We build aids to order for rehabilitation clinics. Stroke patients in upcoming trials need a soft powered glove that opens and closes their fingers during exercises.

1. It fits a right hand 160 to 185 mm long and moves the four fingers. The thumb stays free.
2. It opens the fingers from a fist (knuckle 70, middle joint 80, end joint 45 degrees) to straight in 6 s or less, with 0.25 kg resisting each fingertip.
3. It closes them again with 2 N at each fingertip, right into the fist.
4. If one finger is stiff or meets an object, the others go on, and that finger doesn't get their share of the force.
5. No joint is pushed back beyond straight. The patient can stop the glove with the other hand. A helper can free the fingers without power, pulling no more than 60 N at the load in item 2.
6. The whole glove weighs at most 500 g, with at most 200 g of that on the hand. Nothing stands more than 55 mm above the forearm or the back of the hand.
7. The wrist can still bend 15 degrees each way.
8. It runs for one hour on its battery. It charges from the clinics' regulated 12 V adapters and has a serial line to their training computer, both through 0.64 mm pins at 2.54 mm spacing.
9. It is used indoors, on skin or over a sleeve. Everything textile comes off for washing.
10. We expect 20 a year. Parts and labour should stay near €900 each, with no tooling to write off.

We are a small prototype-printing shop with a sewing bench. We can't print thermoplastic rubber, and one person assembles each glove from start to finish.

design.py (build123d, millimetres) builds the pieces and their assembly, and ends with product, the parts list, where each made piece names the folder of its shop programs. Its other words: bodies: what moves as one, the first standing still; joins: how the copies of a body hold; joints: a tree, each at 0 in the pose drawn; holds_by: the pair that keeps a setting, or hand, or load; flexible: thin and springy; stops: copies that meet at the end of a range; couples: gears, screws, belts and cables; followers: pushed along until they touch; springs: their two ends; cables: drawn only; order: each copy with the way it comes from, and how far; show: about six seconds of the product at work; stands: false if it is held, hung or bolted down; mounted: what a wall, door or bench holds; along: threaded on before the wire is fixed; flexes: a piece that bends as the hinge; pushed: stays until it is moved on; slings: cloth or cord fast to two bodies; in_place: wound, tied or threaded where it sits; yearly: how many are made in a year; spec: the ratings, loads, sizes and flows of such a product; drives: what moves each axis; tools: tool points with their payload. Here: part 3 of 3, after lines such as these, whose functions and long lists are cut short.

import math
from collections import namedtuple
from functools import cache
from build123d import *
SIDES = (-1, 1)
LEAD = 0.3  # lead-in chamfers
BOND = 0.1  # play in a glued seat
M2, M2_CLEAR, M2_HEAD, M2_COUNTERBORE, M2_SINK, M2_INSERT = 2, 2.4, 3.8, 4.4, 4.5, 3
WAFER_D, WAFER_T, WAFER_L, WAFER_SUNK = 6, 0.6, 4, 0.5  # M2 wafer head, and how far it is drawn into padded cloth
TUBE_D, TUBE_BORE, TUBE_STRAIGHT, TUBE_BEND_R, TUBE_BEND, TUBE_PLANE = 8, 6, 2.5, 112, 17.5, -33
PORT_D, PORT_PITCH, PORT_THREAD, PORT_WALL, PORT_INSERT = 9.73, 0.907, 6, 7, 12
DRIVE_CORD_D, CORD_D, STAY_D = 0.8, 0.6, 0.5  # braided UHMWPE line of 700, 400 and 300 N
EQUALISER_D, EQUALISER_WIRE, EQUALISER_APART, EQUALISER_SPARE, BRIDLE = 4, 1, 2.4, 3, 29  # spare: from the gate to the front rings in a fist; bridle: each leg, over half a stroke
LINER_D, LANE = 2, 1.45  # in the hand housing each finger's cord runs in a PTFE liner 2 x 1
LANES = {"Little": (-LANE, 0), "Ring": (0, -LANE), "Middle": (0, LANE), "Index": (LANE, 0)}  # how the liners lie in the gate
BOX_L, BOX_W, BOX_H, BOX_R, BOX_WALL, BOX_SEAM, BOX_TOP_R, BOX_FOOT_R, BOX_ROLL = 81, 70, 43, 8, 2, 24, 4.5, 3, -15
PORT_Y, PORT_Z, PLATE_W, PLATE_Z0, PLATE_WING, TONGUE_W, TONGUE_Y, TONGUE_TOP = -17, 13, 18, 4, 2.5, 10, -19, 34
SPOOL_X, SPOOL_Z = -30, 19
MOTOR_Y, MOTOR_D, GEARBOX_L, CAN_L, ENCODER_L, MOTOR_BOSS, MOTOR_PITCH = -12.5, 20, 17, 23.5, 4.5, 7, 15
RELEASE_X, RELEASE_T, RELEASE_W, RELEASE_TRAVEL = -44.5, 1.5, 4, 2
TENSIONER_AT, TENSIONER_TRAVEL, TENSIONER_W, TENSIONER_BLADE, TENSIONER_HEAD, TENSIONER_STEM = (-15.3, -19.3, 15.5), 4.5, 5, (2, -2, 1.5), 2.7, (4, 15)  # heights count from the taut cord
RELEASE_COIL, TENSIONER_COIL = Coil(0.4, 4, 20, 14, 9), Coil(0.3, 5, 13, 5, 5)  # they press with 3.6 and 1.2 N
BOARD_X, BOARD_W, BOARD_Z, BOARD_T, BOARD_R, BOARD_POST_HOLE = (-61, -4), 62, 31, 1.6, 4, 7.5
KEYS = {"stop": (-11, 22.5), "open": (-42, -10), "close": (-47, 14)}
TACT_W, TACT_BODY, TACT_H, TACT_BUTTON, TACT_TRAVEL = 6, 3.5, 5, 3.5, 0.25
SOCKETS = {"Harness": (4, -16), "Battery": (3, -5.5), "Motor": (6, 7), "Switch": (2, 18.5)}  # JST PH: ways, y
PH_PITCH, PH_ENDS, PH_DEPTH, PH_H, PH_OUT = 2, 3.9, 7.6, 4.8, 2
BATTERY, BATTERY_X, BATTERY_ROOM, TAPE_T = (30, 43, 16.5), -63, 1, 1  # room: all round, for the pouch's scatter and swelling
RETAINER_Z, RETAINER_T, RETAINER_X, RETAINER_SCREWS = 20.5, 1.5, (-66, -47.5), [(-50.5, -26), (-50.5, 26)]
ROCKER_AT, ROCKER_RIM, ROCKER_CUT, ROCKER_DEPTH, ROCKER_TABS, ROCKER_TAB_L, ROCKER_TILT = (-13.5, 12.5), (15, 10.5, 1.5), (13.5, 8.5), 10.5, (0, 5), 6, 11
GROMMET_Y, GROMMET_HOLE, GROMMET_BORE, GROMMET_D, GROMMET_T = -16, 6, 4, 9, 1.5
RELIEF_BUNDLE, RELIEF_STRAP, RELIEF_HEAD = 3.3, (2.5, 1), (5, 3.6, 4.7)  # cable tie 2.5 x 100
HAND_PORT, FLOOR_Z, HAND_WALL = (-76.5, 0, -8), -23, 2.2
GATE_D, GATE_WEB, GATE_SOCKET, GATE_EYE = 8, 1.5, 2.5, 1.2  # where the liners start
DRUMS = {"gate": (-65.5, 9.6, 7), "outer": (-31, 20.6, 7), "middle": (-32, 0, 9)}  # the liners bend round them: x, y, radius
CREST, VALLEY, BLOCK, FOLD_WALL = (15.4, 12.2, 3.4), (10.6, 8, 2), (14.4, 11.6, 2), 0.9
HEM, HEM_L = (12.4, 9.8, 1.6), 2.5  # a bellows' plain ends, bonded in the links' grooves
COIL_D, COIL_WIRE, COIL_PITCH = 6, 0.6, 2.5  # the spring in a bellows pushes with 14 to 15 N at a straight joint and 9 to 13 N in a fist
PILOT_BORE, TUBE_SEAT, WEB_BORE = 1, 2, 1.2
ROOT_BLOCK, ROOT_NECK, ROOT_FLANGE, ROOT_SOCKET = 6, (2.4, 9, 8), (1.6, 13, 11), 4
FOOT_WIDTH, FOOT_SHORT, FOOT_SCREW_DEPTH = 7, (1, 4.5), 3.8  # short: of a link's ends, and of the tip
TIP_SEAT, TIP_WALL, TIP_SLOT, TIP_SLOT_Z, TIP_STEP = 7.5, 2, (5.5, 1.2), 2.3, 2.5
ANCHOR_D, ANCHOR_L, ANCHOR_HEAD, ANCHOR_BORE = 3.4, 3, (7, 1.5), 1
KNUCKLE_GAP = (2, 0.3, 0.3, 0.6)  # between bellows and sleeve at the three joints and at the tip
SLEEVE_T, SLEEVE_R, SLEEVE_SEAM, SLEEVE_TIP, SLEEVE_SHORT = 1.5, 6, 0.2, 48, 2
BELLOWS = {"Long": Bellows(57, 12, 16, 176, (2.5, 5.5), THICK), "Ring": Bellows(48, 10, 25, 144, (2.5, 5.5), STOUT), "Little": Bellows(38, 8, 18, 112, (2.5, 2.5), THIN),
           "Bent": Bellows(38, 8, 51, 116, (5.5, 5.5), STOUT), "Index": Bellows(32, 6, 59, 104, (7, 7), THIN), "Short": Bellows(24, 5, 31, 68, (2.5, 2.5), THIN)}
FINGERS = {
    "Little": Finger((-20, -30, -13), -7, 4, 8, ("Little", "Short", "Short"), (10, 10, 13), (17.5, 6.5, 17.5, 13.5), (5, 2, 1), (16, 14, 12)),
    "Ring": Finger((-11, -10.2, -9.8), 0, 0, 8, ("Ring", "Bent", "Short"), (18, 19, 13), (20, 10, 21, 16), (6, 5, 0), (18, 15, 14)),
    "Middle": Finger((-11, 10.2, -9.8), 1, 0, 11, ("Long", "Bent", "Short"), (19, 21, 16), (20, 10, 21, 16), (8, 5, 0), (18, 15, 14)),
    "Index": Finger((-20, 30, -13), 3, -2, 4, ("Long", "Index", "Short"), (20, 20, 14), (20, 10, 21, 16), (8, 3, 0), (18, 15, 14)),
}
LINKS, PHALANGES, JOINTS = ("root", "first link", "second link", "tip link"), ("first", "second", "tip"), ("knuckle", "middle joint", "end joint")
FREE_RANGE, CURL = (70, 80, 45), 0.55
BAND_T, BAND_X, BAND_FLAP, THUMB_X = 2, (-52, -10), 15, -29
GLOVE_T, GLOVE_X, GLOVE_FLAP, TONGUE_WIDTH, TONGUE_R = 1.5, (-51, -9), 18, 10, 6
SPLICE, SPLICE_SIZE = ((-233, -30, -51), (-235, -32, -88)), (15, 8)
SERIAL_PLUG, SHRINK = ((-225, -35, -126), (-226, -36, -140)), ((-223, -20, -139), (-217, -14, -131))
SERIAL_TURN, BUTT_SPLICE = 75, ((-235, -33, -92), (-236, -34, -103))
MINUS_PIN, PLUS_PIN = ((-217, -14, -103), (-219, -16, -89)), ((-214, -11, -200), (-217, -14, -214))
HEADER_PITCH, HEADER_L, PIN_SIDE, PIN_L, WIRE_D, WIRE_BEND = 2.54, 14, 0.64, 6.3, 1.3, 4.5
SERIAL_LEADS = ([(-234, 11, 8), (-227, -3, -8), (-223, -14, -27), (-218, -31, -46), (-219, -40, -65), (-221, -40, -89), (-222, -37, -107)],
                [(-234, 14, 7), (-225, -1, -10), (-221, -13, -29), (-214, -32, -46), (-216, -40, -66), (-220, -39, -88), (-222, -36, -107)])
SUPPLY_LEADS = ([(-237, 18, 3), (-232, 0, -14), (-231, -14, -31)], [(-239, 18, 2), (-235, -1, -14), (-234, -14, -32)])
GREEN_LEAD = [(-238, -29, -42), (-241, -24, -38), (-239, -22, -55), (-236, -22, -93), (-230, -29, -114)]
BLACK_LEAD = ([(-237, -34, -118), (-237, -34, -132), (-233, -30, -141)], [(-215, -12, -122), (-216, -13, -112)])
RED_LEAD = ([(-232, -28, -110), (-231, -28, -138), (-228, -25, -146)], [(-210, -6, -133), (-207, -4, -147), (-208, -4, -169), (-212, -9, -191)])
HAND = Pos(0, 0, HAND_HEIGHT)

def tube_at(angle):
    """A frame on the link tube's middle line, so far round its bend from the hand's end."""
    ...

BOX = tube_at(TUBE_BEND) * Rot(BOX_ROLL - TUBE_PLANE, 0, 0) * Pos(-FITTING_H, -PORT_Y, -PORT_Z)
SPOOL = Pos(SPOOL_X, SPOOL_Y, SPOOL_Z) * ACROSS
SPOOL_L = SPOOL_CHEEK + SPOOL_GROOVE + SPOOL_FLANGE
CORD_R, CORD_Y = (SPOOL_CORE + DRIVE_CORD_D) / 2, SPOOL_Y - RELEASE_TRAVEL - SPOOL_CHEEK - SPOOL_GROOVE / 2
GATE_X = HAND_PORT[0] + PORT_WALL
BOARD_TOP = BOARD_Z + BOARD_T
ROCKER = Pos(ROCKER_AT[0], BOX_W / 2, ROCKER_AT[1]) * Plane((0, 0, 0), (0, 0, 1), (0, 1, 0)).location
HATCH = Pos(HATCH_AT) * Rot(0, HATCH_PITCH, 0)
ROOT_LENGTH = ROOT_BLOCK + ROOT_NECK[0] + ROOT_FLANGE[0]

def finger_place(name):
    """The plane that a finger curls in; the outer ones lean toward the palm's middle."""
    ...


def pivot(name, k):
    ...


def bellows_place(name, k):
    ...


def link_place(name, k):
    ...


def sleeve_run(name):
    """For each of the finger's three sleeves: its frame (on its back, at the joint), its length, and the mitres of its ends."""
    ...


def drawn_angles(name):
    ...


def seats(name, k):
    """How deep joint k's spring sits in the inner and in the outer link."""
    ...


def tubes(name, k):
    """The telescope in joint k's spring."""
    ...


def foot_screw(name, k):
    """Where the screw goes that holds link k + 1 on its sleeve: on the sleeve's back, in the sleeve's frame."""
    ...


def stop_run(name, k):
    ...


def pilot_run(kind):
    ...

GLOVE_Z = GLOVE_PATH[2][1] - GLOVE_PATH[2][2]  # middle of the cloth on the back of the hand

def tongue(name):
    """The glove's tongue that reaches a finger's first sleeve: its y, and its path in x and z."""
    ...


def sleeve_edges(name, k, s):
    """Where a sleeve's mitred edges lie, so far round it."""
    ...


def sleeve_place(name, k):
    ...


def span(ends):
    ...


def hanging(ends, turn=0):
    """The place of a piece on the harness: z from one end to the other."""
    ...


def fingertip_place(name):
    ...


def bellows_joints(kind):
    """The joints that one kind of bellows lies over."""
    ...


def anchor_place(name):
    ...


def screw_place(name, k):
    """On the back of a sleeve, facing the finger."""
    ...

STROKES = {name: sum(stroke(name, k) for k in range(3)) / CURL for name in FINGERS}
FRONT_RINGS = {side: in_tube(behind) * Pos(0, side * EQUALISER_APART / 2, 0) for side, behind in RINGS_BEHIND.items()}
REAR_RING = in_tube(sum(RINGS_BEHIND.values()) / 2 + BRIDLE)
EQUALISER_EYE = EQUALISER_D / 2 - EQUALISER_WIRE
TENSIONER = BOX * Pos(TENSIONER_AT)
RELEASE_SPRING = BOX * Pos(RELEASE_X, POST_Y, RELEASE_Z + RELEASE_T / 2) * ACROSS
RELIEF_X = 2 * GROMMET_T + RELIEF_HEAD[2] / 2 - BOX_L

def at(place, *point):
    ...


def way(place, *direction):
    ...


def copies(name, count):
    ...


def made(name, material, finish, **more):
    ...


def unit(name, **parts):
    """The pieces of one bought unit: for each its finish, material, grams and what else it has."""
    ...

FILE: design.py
def put(names, place, direction, travel):
    return {"put": [n if n[0] == "@" or n[-1].isdigit() else f"{n}-1" for n in ([names] if isinstance(names, str) else names)], "from": way(place, *direction), "travel": travel}


def first(name):
    return {"put": [name if name[-1].isdigit() else f"{name}-1"]}


def cable(d, finish, *stretches):
    """Each stretch gives a body, a frame, and points with their directions in that frame."""
    return {"d": d, "finish": finish, "through": [[body, at(place, *point), way(place, *direction)] for body, place, points in stretches for point, direction in points]}


def smooth(points):
    """Points with the directions that lead evenly through them."""
    ways = [Vector(b) - Vector(a) for a, b in zip([points[0], *points], [*points[1:], points[-1]])]
    return list(zip(points, map(tuple, ways)))


AHEAD, BACK, ABOVE, BELOW, FAR, NEAR = (1, 0, 0), (-1, 0, 0), (0, 0, 1), (0, 0, -1), (0, 1, 0), (0, -1, 0)
SHELL, CLOTH = "#6f8494 paint", "#1a3a9c plastic"
PHALANX = {(name, k): f"{name.lower()} {PHALANGES[k]} phalanx" for name in FINGERS for k in range(3)}
INWARD = {(name, k): PHALANX[name, k - 1] if k else "hand" for name, k in PHALANX}
LINK = {(name, k): f"{name} {LINKS[k]}-1" for name in FINGERS for k in range(4)}
SLEEVE = {(name, k): f"{name} {PHALANGES[k]} sleeve-1" for name, k in PHALANX}
FOLDS, SPRING, PILOT = ({joint: f"{kind} {piece}-{n + 1}" for kind in BELLOWS for n, joint in enumerate(bellows_joints(kind))} for piece in ("bellows", "spring", "pilot"))
STOP = {(name, k): f"{name} {JOINTS[k]} stop-1" for name, k in PHALANX}
LINK_INSERT, LINK_SCREW = (dict(zip(PHALANX, copies(piece, len(PHALANX)))) for piece in ("Link insert", "Link screw"))
ANCHOR = dict(zip(FINGERS, copies("Cord anchor", 4)))
FINGERTIP = dict(zip(FINGERS, ["Little fingertip-1", *copies("Fingertip", 3)]))
SPOOL_TURN = math.degrees(sum(STROKES.values()) / len(FINGERS) / CORD_R)  # the rings average the four strokes
OPEN, SHUT = -round(CURL * SPOOL_TURN), round((1 - CURL) * SPOOL_TURN)


def finger_joint(name, k):
    """The wearer's joint is the pivot, and the sleeve bends over it."""
    drawn, frame = drawn_angles(name)[k], HAND * finger_place(name) * pivot(name, k)
    return {"name": f"{name.lower()} {JOINTS[k]}", "type": "hinge", "on": INWARD[name, k], "moves": PHALANX[name, k], "at": at(frame, 0, 0, 0), "axis": way(frame, *FAR),
            "range": [-drawn, max(FREE_RANGE[k] - drawn, math.ceil(drawn * SHUT / -OPEN))], "flexes": SLEEVE[name, k]}


def round_drum(drum, side, heading, hand, z):
    """A point where a liner lies on a drum; hand is 1 if it bends outward there, -1 if back."""
    (x, y, radius), way_x, way_y = DRUMS[drum], math.cos(math.radians(heading)), math.sin(math.radians(heading))
    reach = hand * (radius + LINER_D / 2 + 0.05)
    return (x + reach * way_y, side * (y - reach * way_x), z), (way_x, side * way_y, 0)


def liner_way(name):
    """From its socket in the gate, round the drums, to its socket in the root."""
    (y, z), side, (gate, outer) = LANES[name], math.copysign(1, FINGERS[name].root[1]), (Vector(DRUMS[drum][:2]) for drum in ("gate", "outer"))
    high, low, apart = HAND_PORT[2], FINGERS[name].root[2] + LINER_D, outer - gate
    fan = math.degrees(math.atan2(apart.Y, apart.X) + math.asin((DRUMS["gate"][2] + DRUMS["outer"][2] + LINER_D + BOND) / apart.length))
    bends = [round_drum("gate", side, fan, 1, high), round_drum("outer", side, fan, -1, low)] if y else [round_drum("middle", side, fan / 2, -1, low)]
    return [("hand", HAND, [*(((GATE_X + GATE_WEB + along, y, high + z), AHEAD) for along in (0, GATE_SOCKET)), *bends]),
            ("hand", bellows_place(name, 0), [((depth - ROOT_LENGTH, 0, 0), AHEAD) for depth in (0, ROOT_SOCKET)])]


def drive_way():
    """The drive cord's: from the spool, through the tensioner and the port, to the rear ring."""
    wall = (TUBE_BORE - DRIVE_CORD_D) / 2 - LEAD
    spool, *onward = smooth([(SPOOL_X, CORD_Y, SPOOL_Z - CORD_R), TENSIONER_AT, (-PORT_WALL, PORT_Y - 0.6 * wall, PORT_Z + 0.8 * wall)])
    return [("spool", BOX, [spool]), ("forearm", BOX, onward), ("forearm", REAR_RING, [((-EQUALISER_EYE, 0, 0), AHEAD)])]


def bridle_way(side):
    """One leg, from the rear ring to a front one."""
    return [("forearm", REAR_RING, [((EQUALISER_EYE, side * DRIVE_CORD_D / 2, 0), AHEAD)]), ("hand", FRONT_RINGS[side], [((-EQUALISER_EYE, 0, 0), AHEAD)])]


def pull(name):
    """The whole way of one finger's pull: along the drive cord and a leg of the bridle, then as its own half of a cord through the gate, its liner and three telescopes to its anchor."""
    (y, z), side = LANES[name], math.copysign(1, FINGERS[name].root[1])
    links = [(PHALANX[name, k], link_place(name, k + 1), [((x, 0, 0), AHEAD) for x in (0, FINGERS[name].blocks[k] if k < 2 else TIP_SEAT + ANCHOR_HEAD[1] + 1)]) for k in range(3)]
    return cable(CORD_D, "white plastic", *drive_way(), *bridle_way(side), ("hand", FRONT_RINGS[side], [((EQUALISER_EYE, (side if y else -side) * CORD_D / 2, 0), AHEAD)]),
                 ("hand", HAND, [((GATE_X, y, HAND_PORT[2] + z), AHEAD)]), *liner_way(name), ("hand", bellows_place(name, 0), [((0, 0, 0), AHEAD)]), *links)

def stay(name):
    """Sewn along both sides of a finger's sleeves, level with the joints' axes, it lets them bend but not lengthen. Its ends are bar-tacked to the hand band,
    and its bight lies round the tip link's foot, so that it takes the springs' thrust off the cloth."""
    out, saddle, run = (FINGERS[name].sleeve[0] + STAY_D) / 2, FINGERS[name].sleeve[1], sleeve_run(name)
    depths = [min(FINGERS[name].drops[k] - CREST[1] / 2 - KNUCKLE_GAP[k], saddle) for k in range(3)]
    toe = foot_screw(name, 2).position.X + FINGERS[name].blocks[2] - FOOT_SHORT[1] - (HEM_L + TIP_SEAT) / 2

    def leg(s):
        """Forward along one side, or back along the other."""
        points = [("hand", HAND, (BAND_X[1], tongue(name)[0] + s * (TONGUE_WIDTH + STAY_D) / 2, GLOVE_Z + GLOVE_T), (s, 0, 0))]
        for k, (frame, length, mitres) in enumerate(run):
            points += [(PHALANX[name, k], sleeve_place(name, k), (x, s * out, -depths[min(k + n, 2)]), (s, 0, 0)) for n, x in enumerate((SLEEVE_R, length - SLEEVE_R)[:1 + (k < 2)])]
        points.append((PHALANX[name, 2], sleeve_place(name, 2), (toe - SLEEVE_R, s * (out - 1), -SLEEVE_R / 3), (3 * s, -1, s)))
        return [(body, place, [(point, heading)]) for body, place, point, heading in points][::s]

    return cable(STAY_D, CLOTH, *leg(1), (PHALANX[name, 2], sleeve_place(name, 2), [((toe, 0, STAY_D / 2), NEAR)]), *leg(-1))


def lead(socket, pin, d, finish, points, *beyond):
    """A wire from one way of a plug; it turns down behind the board. In points, None stands for that way's y."""
    y, z = SOCKETS[socket][1] - (pin - (SOCKETS[socket][0] - 1) / 2) * PH_PITCH, BOARD_TOP + PH_H / 2
    start = [((BOARD_X[0] - PH_OUT, y, z), BACK), ((BOARD_X[0] - PH_OUT - WIRE_BEND, y, z - WIRE_BEND), BELOW)]
    return cable(d, f"{finish} plastic", ("forearm", BOX, start + [((px, y if py is None else py, pz), d) for (px, py, pz), d in points]), *beyond)


def motor_lead(pin, finish):
    x, z, encoder = SPOOL_X + (pin - 2.5) * 1.2, SPOOL_Z + 0.44 * MOTOR_D, MOTOR_Y + GEARBOX_L + CAN_L
    return lead("Motor", pin, 1, finish, [((BOARD_X[0] - PH_OUT, None, z), AHEAD), ((SPOOL_X - MOTOR_D, None, z), AHEAD), ((x, encoder - 5, z), FAR), ((x, encoder, z), FAR)])


def switch_lead(pin):
    x, y, z = ROCKER_AT[0] + pin * WIRE_BEND, BOX_W / 2 - ROCKER_DEPTH - ROCKER_TAB_L + 1, ROCKER_AT[1] + ROCKER_TABS[1 - pin]
    over = [((BOARD_X[0] + 2, None, BOARD_Z - 3), AHEAD), ((x - WIRE_BEND, None, BOARD_Z - 3), AHEAD), ((x, None, BOARD_Z - 3 - WIRE_BEND), BELOW)]
    return lead("Switch", pin, WIRE_D, "red", over + ([((x, y, z + WIRE_BEND), BELOW), ((ROCKER_AT[0] + 1, y, z), BACK)] if pin else [((x, y, z + 0.4), BELOW)]))


def harness_lead(pin, finish, path, place, end):
    y, z = GROMMET_Y - (pin // 2 - 0.5) * (WIRE_D + 0.1), BOX_SEAM + (pin % 2 - 0.5) * (WIRE_D + 0.1)
    bend = WIRE_BEND + pin % 2 * (WIRE_D + 0.1)
    return lead("Harness", pin, WIRE_D, finish, [((RELIEF_X + RELIEF_STRAP[0] / 2, y, z), BACK), ((-BOX_L - 2 * GROMMET_T, y, z), BACK), ((-BOX_L - 2 * GROMMET_T - bend, y, z - bend), BELOW)],
                ("forearm", HAND, smooth(path)), ("forearm", place, [(end, ABOVE)]))


def tail(finish, start, out, path, place, end):
    """A lead from the splice to a plug."""
    return cable(WIRE_D, f"{finish} plastic", ("forearm", hanging(SPLICE), [(start, out)]), *path, ("forearm", place, [(end, ABOVE)]))


def through_shrink(side, before, after):
    return [("forearm", HAND, smooth(before)), ("forearm", hanging(SHRINK), [((side * (WIRE_D + 0.1) / 2, 0, z), ABOVE) for z in (0, span(SHRINK))]), ("forearm", HAND, smooth(after))]


def finger_steps(name):
    steps = [first(LINK[name, 0])]
    for k in range(3):
        group, outer = f"{name.lower()} {LINKS[k + 1]}", link_place(name, k + 1)
        steps += [put(STOP[name, k], bellows_place(name, k), AHEAD, 10), *({"put": [piece[name, k]], "in_place": "threaded"} for piece in (PILOT, SPRING, FOLDS)),
                  {"group": group, "steps": [first(LINK[name, k + 1]), put(LINK_INSERT[name, k], screw_place(name, k), ABOVE, 10)]}, put(f"@{group}", outer, AHEAD, 15)]
    steps.append(put(ANCHOR[name], anchor_place(name), ABOVE, 15))
    for k in range(3):  # the sleeves are really sewn together first; a gap in the seam lets the driver in, and the tip's cup is turned back for it
        place, out = sleeve_place(name, k), sleeve_edges(name, k, 0)[1] + WAFER_D - foot_screw(name, k).position.X
        moves = ((BELOW, 2 * WAFER_L), (AHEAD, max(out, WAFER_D)), (BELOW, 25))
        steps += [put(SLEEVE[name, k], place, BELOW if k == 0 else (1, 0, -1), 25), {"put": [LINK_SCREW[name, k]], "path": [[v * reach for v in way(place, *heading)] for heading, reach in moves]}]
    return steps + [put(FINGERTIP[name], fingertip_place(name), ABOVE, 10)]


def tube_grams(outside, bore, run):
    return round(math.pi / 4 * (outside ** 2 - bore ** 2) * (run[1] - run[0]) / 1000, 2)


def bought_coil(coil):
    return {"bought": f"compression spring {coil.wire} x {coil.outside} x {coil.free}, {coil.turns} active coils, closed ends", "finish": "stainless steel", "material": "spring steel", "grams": 0.1}


POLE = SPLICE_SIZE[0] / 4
product = {
    "name": "Soft rehabilitation glove",
    "yearly": 20,
    "pieces": {
        **{k: v for name in ("Box base", "Box lid", "Open key", "Close key", "Port plate", "Arm cuff", "Hand base", "Hand roof") for k, v in made(name, "PA12", SHELL).items()},
        **made("Stop key", "PA12", "#f07a22 paint"),
        **made("Hatch", "resin", "#6fa8cc plastic"),
        **made("Roof inlay", "acrylic", "#f0763a plastic"),
        **made("Cord guide", "PA12", "#5f8038 plastic"),
        **made("Spool guard", "PA12", "white plastic"),
        **made("Motor bracket", "aluminium 5052-H32", "aluminium"),
        **made("Spool", "tool steel P20", "blackened steel"),
        **made("Clutch hub", "stainless steel 303", "stainless steel"),
        **made("Release slide", "stainless steel 304", "stainless steel"),
        **made("Tensioner", "PA12", "white plastic"),
        **made("Cord anchor", "brass C360", "brass"),
        **made("Control board", "FR4", "green plastic"),
        **made("Battery retainer", "ABS", "black plastic"),
        **made("Battery tape", "foam", "white foam"),
        **made("Arm pad", "foam", "black foam"),
        **made("Hand pad", "foam", "black foam"),
        **made("Forearm strap", "fabric", "black fabric"),
        **made("Hand band", "fabric", "black fabric"),
        **made("Band binding", "fabric", "black fabric"),
        **made("Glove back", "fabric", CLOTH),
        **{k: v for copy in LINK.values() for k, v in made(copy[:-2], "PA12", "black plastic").items()},
        # The bellows are printed in elastic resin of 50 Shore A (2 MPa, 160% at break), which bonds well
        **{k: v for kind in BELLOWS for k, v in made(f"{kind} bellows", "resin", "black rubber", flexible=True).items()},
        **{f"{kind} spring": {"bought": f"compression spring {COIL_WIRE} x {COIL_D} x {bellows.spring}, pitch {COIL_PITCH}, closed ends, music wire", "finish": "zinc steel", "material": "spring steel",
                              "grams": round(bellows.spring / 70, 1), "flexible": True} for kind, bellows in BELLOWS.items()},
        **{copy[:-2]: {"bought": f"soft polyamide 12 tube {tubes(*joint).stop} x {tubes(*joint).bore}, {stop_run(*joint)[1] - stop_run(*joint)[0]:.1f} long", "finish": "white plastic", "material": "PA12",
                       "grams": tube_grams(tubes(*joint).stop, tubes(*joint).bore, stop_run(*joint)), "flexible": True} for joint, copy in STOP.items()},
        **{f"{kind} pilot": {"bought": f"{bellows.tubes.grade} polyamide 12 tube {bellows.tubes.pilot} x {PILOT_BORE}, {pilot_run(kind)[1] - pilot_run(kind)[0]:.1f} long", "finish": "white plastic", "material": "PA12",
                             "grams": tube_grams(bellows.tubes.pilot, PILOT_BORE, pilot_run(kind)), "flexible": True} for kind, bellows in BELLOWS.items()},
        **{k: v for copy in (*SLEEVE.values(), "Little fingertip-1", "Fingertip-1") for k, v in made(copy[:-2], "fabric", CLOTH).items()},
        **unit("gear motor 20 mm, 6 V 2.9 A stall, 250:1, 57 rpm free, 0.6 N m at 32 rpm, with two-channel Hall encoder",
               Gear_motor=("steel", "steel", 46, {"threads": [{"male": False, "d": M2, "pitch": 0.4, "from": [s * MOTOR_PITCH / 2, 0, 0], "to": [s * MOTOR_PITCH / 2, 0, -4]} for s in SIDES]}),
               Motor_shaft=("steel", "steel", 2)),
        **unit("push-in fitting G1/8 for 8 mm tube",
               Fitting=("nickel", "brass", 12, {"threads": [{"male": True, "d": PORT_D, "pitch": PORT_PITCH, "from": [0, 0, 0], "to": [0, 0, -PORT_THREAD]}]}),
               Fitting_collar=("white plastic", "acetal", 0.6)),
        **unit("knurled bonding insert G1/8, 12 x 7",
               Port_insert=("brass", "brass", 2.3, {"threads": [{"male": False, "d": PORT_D, "pitch": PORT_PITCH, "from": [0, 0, 0], "to": [0, 0, -PORT_WALL]}]})),
        **unit("soft polyamide 12 tube 8 x 6, bend radius 40", Link_tube=("#dcdce8 plastic", "PA12", 1.5)),
        **unit("lithium polymer pack 2S 803040, 7.4 V 1000 mAh, with balancing protection board and thermistor", Battery=("silver plastic", "lithium polymer", 41)),
        **unit("miniature rocker switch KCD11, 1-pole, 3 A", Main_switch=("black plastic", "PA6", 1.5), Main_switch_rocker=("black plastic", "PA6", 0.4)),
        **unit("tact switch 6 x 6 x 5, surface mount, 5.2 N, 50 mA", Key_switch=("black plastic", "PA6", 0.2), Key_switch_button=("black plastic", "PA6", 0.05)),
        **{f"{name} socket": {"bought": f"JST PH socket S{ways}B-PH-K, 2 A", "finish": "white plastic", "material": "PA6", "grams": 0.1 * ways} for name, (ways, y) in SOCKETS.items()},
        **{f"{name} plug": {"bought": f"JST PH plug PHR-{ways}, 2 A", "finish": "white plastic", "material": "PA6", "grams": 0.06 * ways} for name, (ways, y) in SOCKETS.items()},
        **unit("open grommet 6 x 4", Grommet=("black rubber", "rubber", 0.2)),
        **unit("nylon cable tie 2.5 wide, drawn round four wires", Cable_tie=("white plastic", "PA6", 0.1)),
        **unit("lever splice for two wires, in line", Splice=("clear", "PC", 4)),
        **unit("crimp plug 2.54, 3 ways", Serial_plug=("black plastic", "PA6", 0.4)),
        **unit("heat-shrink sleeve, printed in two lines: REGULATED / 12 V ONLY", Shrink_sleeve=("#e8a030 plastic", "LDPE", 0.1)),
        **unit("insulated butt splice 0.25 mm2", Crimp_sleeve=("black plastic", "PA6", 0.1)),
        **unit("crimp pin plug 2.54, 1 way", Charging_plug=("black plastic", "PA6", 0.1), Charging_pin=("tin", "brass", 0.03)),
        **unit("ball bearing 618/4, 4 x 9 x 2.5", Bearing_outer_ring=("steel", "bearing steel 100Cr6", 0.45), Bearing_inner_ring=("steel", "bearing steel 100Cr6", 0.25)),
        **unit(f"solid ring {EQUALISER_D} x {EQUALISER_WIRE}, polished stainless steel, 600 N", Equaliser_ring=("stainless steel", "stainless steel 316", 0.06)),
        "Release spring": bought_coil(RELEASE_COIL),
        "Tensioner spring": bought_coil(TENSIONER_COIL),
        "Tensioner magnet": {"bought": "MAGNET 2x2"},
        "Clutch pin": {"bought": "ISO2338 2x5"},
        **{name: {"bought": "INSERT M2x3"} for name in ("Lid insert", "Roof insert", "Link insert")},
        **{name: {"bought": "INSERT M2.5x4"} for name in ("Foot insert", "Glove insert")},
        **{name: {"bought": "ISO4762 M2x6", "finish": "zinc steel"} for name in ("Lid screw", "Rear roof screw")},
        **{name: {"bought": "TAPPING 2.2x6.5"} for name in ("Retainer screw", "Board screw", "Guide screw")},
        **{name: {"bought": "ISO7089 M2.5"} for name in ("Foot washer", "Glove washer")},
        "Front roof screw": {"bought": "ISO4762 M2x5", "finish": "zinc steel"},
        # The next four go in with threadlocker. With the link and glove screws out, the textiles come off for washing
        "Motor screw": {"bought": "ISO10642 M2x5"},
        "Foot screw": {"bought": "ISO4762 M2.5x8"},
        **unit("wafer head screw M2x4, head 6 x 0.6, stainless",
               Link_screw=("stainless steel", "stainless steel 304", 0.2, {"threads": [{"male": True, "d": M2, "pitch": 0.4, "from": [0, 0, 0], "to": [0, 0, -WAFER_L]}]})),
        "Glove screw": {"bought": "ISO7380 M2.5x8"},
    },
    "bodies": {
        "forearm": ["Box base-1"],
        "spool": ["Motor shaft-1", "Clutch hub-1", *copies("Clutch pin", 2), "Bearing inner ring-1"],
        "drum": ["Spool-1"],
        "release": ["Release slide-1"],
        "tensioner": ["Tensioner-1", "Tensioner magnet-1"],
        **{f"{name} key": [f"{name.title()} key-1", f"Key switch button-{n}"] for n, name in enumerate(KEYS, 1)},
        "rocker": ["Main switch rocker-1"],
        "hand": ["Hand base-1", "Hand roof-1", "Hatch-1", "Cord guide-1", "Hand band-1", *copies("Band binding", 2), "Glove back-1", "Hand pad-1", "Port insert-2", "Fitting-2", "Fitting collar-2", *copies("Equaliser ring", 3)[1:],
                 *(copy for name in FINGERS for copy in (LINK[name, 0], FOLDS[name, 0], SPRING[name, 0], STOP[name, 0])),
                 *(copy for name in ("Roof inlay", "Guide screw", "Rear roof screw", "Front roof screw") for copy in copies(name, 2)), *copies("Roof insert", 4),
                 *(copy for name in ("Glove insert", "Glove washer", "Glove screw") for copy in copies(name, 3))],
        **{body: [LINK[name, k + 1], SLEEVE[name, k], PILOT[name, k], LINK_INSERT[name, k], LINK_SCREW[name, k],
                  *([ANCHOR[name], FINGERTIP[name]] if k == 2 else [FOLDS[name, k + 1], SPRING[name, k + 1], STOP[name, k + 1]])] for (name, k), body in PHALANX.items()},
    },
    "joins": [
        # The strap closes on itself round the base's lug with hook and loop, which is entered here as a seam
        *([copy, "Box base-1", "press"] for copy in (*copies("Lid insert", 3), *copies("Foot insert", 2))),
        *([copy, "Hand base-1", "press"] for copy in (*copies("Roof insert", 2), *copies("Glove insert", 3))),
        ["Port insert-1", "Port plate-1", "glue"], ["Port insert-2", "Hand base-1", "glue"],
        *([copy, "Cord guide-1", "press"] for copy in copies("Roof insert", 4)[2:]),
        ["Arm pad-1", "Box base-1", "glue"], ["Forearm strap-1", "Box base-1", "sew"], ["Arm cuff-1", "Forearm strap-1", "glue"],
        ["Clutch hub-1", "Motor shaft-1", "glue"], *([copy, "Clutch hub-1", "press"] for copy in copies("Clutch pin", 2)),
        ["Bearing outer ring-1", "Spool guard-1", "glue"], ["Tensioner magnet-1", "Tensioner-1", "glue"],
        ["Battery tape-1", "Box base-1", "glue"], *([copy, "Battery-1", "glue"] for copy in copies("Battery tape", 2)),
        *([copy, "Control board-1", "solder"] for copy in (*copies("Key switch", 3), *(f"{name} socket-1" for name in SOCKETS))),
        *([f"{name} plug-1", f"{name} socket-1", "press"] for name in SOCKETS),
        *([pin, plug, "press"] for pin, plug in zip(copies("Charging pin", 2), copies("Charging plug", 2))),
        *([f"{name.title()} key-1", f"Key switch button-{n}", "rests"] for n, name in enumerate(KEYS, 1)), ["Main switch-1", "Box base-1", "snap"],
        *(["Link tube-1", copy, "press"] for copy in copies("Fitting", 2)),
        *([copy, "Hand roof-1", "glue"] for copy in ("Hatch-1", *copies("Roof inlay", 2))),
        *([copy, "Hand band-1", "sew"] for copy in ("Glove back-1", *copies("Band binding", 2))), ["Hand pad-1", "Glove back-1", "glue"],
        *([LINK_INSERT[name, k], LINK[name, k + 1], "press"] for name, k in PHALANX),
        *([PILOT[name, k], LINK[name, k + 1], "glue"] for name, k in PHALANX),
        *([LINK[name, k], other, "glue"] for name, k in PHALANX for other in (FOLDS[name, k], STOP[name, k])),
        *([SLEEVE[name, k], SLEEVE[name, k - 1] if k else "Glove back-1", "sew"] for name, k in PHALANX),
        *([FINGERTIP[name], SLEEVE[name, 2], "sew"] for name in FINGERS),
        *([ANCHOR[name], LINK[name, 3], "glue"] for name in FINGERS),
    ],
    "joints": [
        {"name": "spool", "type": "hinge", "on": "forearm", "moves": "spool", "at": at(BOX * SPOOL, 0, 0, 0), "axis": way(BOX, *NEAR), "range": [OPEN, SHUT]},
        {"name": "release", "type": "slide", "on": "forearm", "moves": "release", "at": at(RELEASE_SPRING, 0, 0, 0), "axis": way(BOX, *FAR), "range": [0, RELEASE_TRAVEL]},
        {"name": "clutch", "type": "slide", "on": "spool", "moves": "drum", "at": at(BOX * SPOOL, 0, 0, RELEASE_TRAVEL + SPOOL_L / 2), "axis": way(BOX, *FAR), "range": [0, RELEASE_TRAVEL]},
        {"name": "tensioner", "type": "slide", "on": "forearm", "moves": "tensioner", "at": at(TENSIONER, 0, 0, TENSIONER_HEAD), "axis": way(BOX, *BELOW), "range": [0, TENSIONER_TRAVEL], "holds_by": "load"},
        {"name": "wrist", "type": "hinge", "on": "forearm", "moves": "hand", "at": at(tube_at(TUBE_BEND / 3), 0, 0, 0), "axis": FAR, "range": [-20, 20], "flexes": "Link tube-1", "holds_by": "hand"},
        *({"name": f"{name} key", "type": "slide", "on": "forearm", "moves": f"{name} key", "at": at(BOX, *KEYS[name], BOARD_TOP + TACT_H), "axis": way(BOX, *BELOW), "range": [0, TACT_TRAVEL],
           "holds_by": [f"Key switch-{n}", f"Key switch button-{n}"]} for n, name in enumerate(KEYS, 1)),
        {"name": "main switch", "type": "hinge", "on": "forearm", "moves": "rocker", "at": at(BOX * ROCKER, 0, 0, ROCKER_RIM[2] / 2), "axis": way(BOX * ROCKER, *FAR), "range": [0, 2 * ROCKER_TILT], "holds_by": ["Main switch-1", "Main switch rocker-1"]},
        *(finger_joint(name, k) for name, k in PHALANX),
    ],
    "stops": [{"joint": "release", "at": 0, "between": ["Release slide-1", "Box base-1"]}, {"joint": "release", "at": RELEASE_TRAVEL, "between": ["Release slide-1", "Motor bracket-1"]},
              {"joint": "tensioner", "at": 0, "between": ["Tensioner-1", "Spool guard-1"]}, {"joint": "tensioner", "at": TENSIONER_TRAVEL, "between": ["Tensioner-1", "Box base-1"]}],
    "followers": [{"joint": "clutch", "between": ["Spool-1", "Release slide-1"], "pushed": True}],
    # One cord moves a finger's three joints, and each straightens until its stop tube bottoms. A finger that is straight, stiff or on an object stands still, and the rings pass its share of cord to the others.
    "couples": [{"follows": f"{name.lower()} {JOINTS[k]}", "drive": "spool", "ratio": drawn_angles(name)[k] / -OPEN, "cable": True} for name, k in PHALANX],
    "slings": [[SLEEVE[name, k], INWARD[name, k], body] for (name, k), body in PHALANX.items()],
    "springs": [*({"copy": piece[name, k], "from": [INWARD[name, k], at(bellows_place(name, k), -depths[0], 0, 0)], "to": [body, at(link_place(name, k + 1), depths[1], 0, 0)]}
                  for (name, k), body in PHALANX.items() for piece, depths in ((FOLDS, (HEM_L, HEM_L)), *((piece, seats(name, k)) for piece in (SPRING, STOP, PILOT)))),
                {"copy": "Release spring-1", "from": ["forearm", at(RELEASE_SPRING, 0, 0, 0)], "to": ["release", at(RELEASE_SPRING, 0, 0, RELEASE_COIL.fitted)]},
                {"copy": "Tensioner spring-1", "from": ["forearm", at(TENSIONER, 0, 0, TENSIONER_HEAD + TENSIONER_COIL.fitted)], "to": ["tensioner", at(TENSIONER, 0, 0, TENSIONER_HEAD)]}],
    # Closing: spring less bellows and tubes leaves each fingertip 2.6 N or more from straight to the curl as drawn, and 0.6 to 2 N in the fist.
    # Opening: spring, bellows, tubes and payload pull 27 to 33 N on a straight finger's cord. Its liner turns 60 to 108 degrees (x 1.1 to 1.2 at a friction of 0.1), and the tube adds 5%:
    # 148 N on the drive cord, 0.44 N m at the spool's 3 mm. If three fingers are straight and the last one's cord must slide through both rings, 217 N and 0.65 N m for the last few degrees
    "drives": [{"joint": "spool", "by": ["Gear motor-1", "Motor shaft-1"], "rated": 0.6, "peak": 0.7, "speed": 192}],
    "tools": [{"on": FINGERTIP[name], "at": at(fingertip_place(name), 0, -FINGERS[name].sleeve[3] / 2, 0), "payload_kg": 0.25} for name in FINGERS],
    # Electrics
    #   VBAT 7.4 V, 2 A: the pack, through the 3-way lead (plus, minus, thermistor) and the board's 2 A fuse
    #   VM 7.4 V, 1.6 A: VBAT through the main switch on its 2-way lead; opening it cuts the drive and the logic
    #   3V3, 0.1 A (0.35 A in radio bursts): AMS1117 from VM, for the ESP32-C3 (controller and radio), the stop latch, the encoder, the cord sensor and the lamp
    #   VDRIVE 7.4 V, 1.5 A: VM through a MOSFET that the stop latch holds on
    #   Gear motor: DRV8870 (3.6 A peak) on VDRIVE, pulsed down to 6 V; it limits itself to 1.5 A on its shunt, and both its inputs are pulled low; ways 1 and 6 of the 6-way lead
    #   Encoder: ways 2 to 5 of that lead (minus, A, B, 3V3).
    #   Cord sensor: a DRV5055 on the board reads the tensioner's magnet. Paying out stops where the cord goes slack, and that is home: finding it pulls on no finger.
    #     Opening stops at the stroke or the motor current that the therapist has set, whichever comes first
    #   Stop key: clears the latch, as switching on does; only the open or the close key sets it again, and the controller can't. Those two are also its inputs
    #   VCHARGE 9.5 V, 0.3 A: an adjustable AMS1117 from the adapter, behind a Schottky diode
    #   Charger: BQ24004 on VCHARGE, 8.4 V 0.29 A to VBAT with the main switch on or off, with its timer, and stopped by the pack's thermistor
    #   Harness, 4 ways: 12 V 0.35 A from a mains adapter (white, then red), minus (grey, then black and green), serial RX (black) and TX (white)
    "cables": [
        *(pull(name) for name in FINGERS), *(stay(name) for name in FINGERS),
        *(cable(LINER_D, "white plastic", *liner_way(name)) for name in FINGERS),
        *(motor_lead(pin, finish) for pin, finish in enumerate(("red", "black", "yellow", "green", "blue", "white"))),
        *(lead("Battery", pin, WIRE_D, finish, [((BATTERY_X - BATTERY[0] / 2 + 2.2, None, RETAINER_Z - TAPE_T), BELOW)]) for pin, finish in enumerate(("red", "black", "yellow"))),
        switch_lead(0), switch_lead(1),
        harness_lead(0, "black", SERIAL_LEADS[0], hanging(SERIAL_PLUG, SERIAL_TURN), (-HEADER_PITCH, 0, 2)),
        harness_lead(1, "white", SERIAL_LEADS[1], hanging(SERIAL_PLUG, SERIAL_TURN), (0, 0, 2)),
        harness_lead(2, "white", SUPPLY_LEADS[0], hanging(SPLICE), (-POLE, 0, 6)),
        harness_lead(3, "grey", SUPPLY_LEADS[1], hanging(SPLICE), (POLE, 0, 6)),
        tail("green", (POLE + 0.7, 0, 6), BELOW, [("forearm", HAND, smooth(GREEN_LEAD))], hanging(SERIAL_PLUG, SERIAL_TURN), (HEADER_PITCH, 0, 2)),
        tail("black", (POLE, 0, span(SPLICE) - 6), ABOVE,
             [("forearm", hanging(BUTT_SPLICE), [((0, 0, z), ABOVE) for z in (0, span(BUTT_SPLICE))]), *through_shrink(1, *BLACK_LEAD)], hanging(MINUS_PIN), (0, 0, 2)),
        tail("red", (-POLE, 0, span(SPLICE) - 6), ABOVE, through_shrink(-1, *RED_LEAD), hanging(PLUS_PIN), (0, 0, 2)),
    ],
    "order": [
        # The drive cord is knotted into the spool first, threaded through guard, tensioner, port and tube, and spliced to the rear ring.
        # The finger cords are pushed through the gate, liners and fingers and knotted at the tips; the rings level them
        first("Box base"),
        put([*copies("Lid insert", 3), *copies("Foot insert", 2)], BOX, ABOVE, 45),
        *(put(name, BOX, ABOVE, 45) for name in ("Battery tape-1", "Battery", "Battery tape-2", "Battery retainer", copies("Retainer screw", 2))),
        {"group": "hub", "steps": [first("Clutch hub"), put(copies("Clutch pin", 2), BOX, FAR, 10)]},
        {"group": "tensioner", "steps": [first("Tensioner"), put("Tensioner magnet", BOX, ABOVE, 10), put("Tensioner spring", BOX, ABOVE, 20)]},
        {"group": "guard", "steps": [first("Spool guard"), put(["Bearing outer ring", "Bearing inner ring"], BOX, NEAR, 10), put("@tensioner", BOX, BELOW, 30)]},
        {"group": "winch", "steps": [first("Motor bracket"), put(["Gear motor", "Motor shaft"], BOX, FAR, 30), put(copies("Motor screw", 2), BOX, NEAR, 25),
                                     put("Spool", BOX, NEAR, 25), put("@hub", BOX, NEAR, 25), put("@guard", BOX, NEAR, 25), put("Release slide", BOX, BACK, 20)]},
        {"group": "port", "steps": [first("Port plate"), put("Port insert-1", BOX, AHEAD, 10)]},
        *(put(name, BOX, ABOVE, 45) for name in ("@winch", copies("Foot washer", 2), copies("Foot screw", 2), "@port", "Grommet", "Cable tie")),
        {"put": ["Release spring-1"], "in_place": "threaded"},
        put(["Main switch", "Main switch rocker"], BOX, FAR, 25),
        {"group": "board", "steps": [first("Control board"), put([f"{name} socket" for name in SOCKETS], BOX, ABOVE, 10),
                                     *(put([f"Key switch-{n}", f"Key switch button-{n}"], BOX, ABOVE, 10) for n in (1, 2, 3))]},
        put("@board", BOX, ABOVE, 20), put(copies("Board screw", 4), BOX, ABOVE, 20), put([f"{name} plug" for name in SOCKETS], BOX, BACK, 6),
        put(["Fitting-1", "Fitting collar-1"], BOX, AHEAD, 20), put("Link tube", BOX, AHEAD, 30),
        *({"group": f"{name.lower()} finger", "steps": finger_steps(name)} for name in FINGERS),
        {"group": "guide", "steps": [first("Cord guide"), put(copies("Roof insert", 4)[2:], HAND, ABOVE, 10)]},
        {"group": "roof", "steps": [first("Hand roof"), put("Hatch", HATCH, ABOVE, 10), put(copies("Roof inlay", 2), HAND, ABOVE, 10)]},
        {"group": "hand", "steps": [
            first("Hand base"), put(copies("Roof insert", 2), HAND, ABOVE, 15), put(copies("Glove insert", 3), HAND, BELOW, 10),
            put("Port insert-2", HAND, BACK, 10), put(["Fitting-2", "Fitting collar-2"], HAND, BACK, 20),
            put("Hand band", HAND, BELOW, 10), {"put": ["Glove back-1"], "in_place": "threaded"},  # the two are sewn together flat and screwed on with the band open
            put(copies("Band binding", 2), HAND, NEAR, 20), put(copies("Glove washer", 3), HAND, BELOW, 8), put(copies("Glove screw", 3), HAND, BELOW, 10), put("Hand pad", HAND, BELOW, 8),
            *(put(f"@{name.lower()} finger", HAND, ABOVE, 130) for name in ("Ring", "Middle", "Little", "Index"))]},
        {"put": copies("Equaliser ring", 3), "in_place": "threaded"}, put("@hand", HAND, AHEAD, 25),
        *(put(name, HAND, ABOVE, 30) for name in ("@guide", copies("Guide screw", 2), "@roof", [*copies("Rear roof screw", 2), *copies("Front roof screw", 2)])),
        put([f"{name.title()} key" for name in KEYS], BOX, ABOVE, 10), put("Box lid", BOX, ABOVE, 25), put(copies("Lid screw", 3), BOX, ABOVE, 15), put("Arm pad", BOX, BELOW, 10),
        {"put": ["Forearm strap-1"], "in_place": "threaded"}, {"put": ["Arm cuff-1"], "along": "Forearm strap-1"},
        put(["Splice", "Serial plug", "Shrink sleeve", "Crimp sleeve"], HAND, BACK, 30), *(put([f"Charging plug-{n}", f"Charging pin-{n}"], HAND, NEAR, 40) for n in (1, 2)),
    ],
    "show": [
        {"move": {"close key": TACT_TRAVEL}, "seconds": 0.1},
        {"move": {"close key": 0, "spool": SHUT, "wrist": 8}, "seconds": 2.3},
        {"move": {"open key": TACT_TRAVEL}, "seconds": 0.1},
        {"move": {"open key": 0, "spool": OPEN, "wrist": -8}, "seconds": 5},
    ],
    "stands": False,
    "mounted": ["Forearm strap-1"],  # worn: the arm holds the strap, and the hand the band and sleeves
    "spec": {"grams": 420, "volts": 7.4, "watts": 6, "run_hours": 1},
}
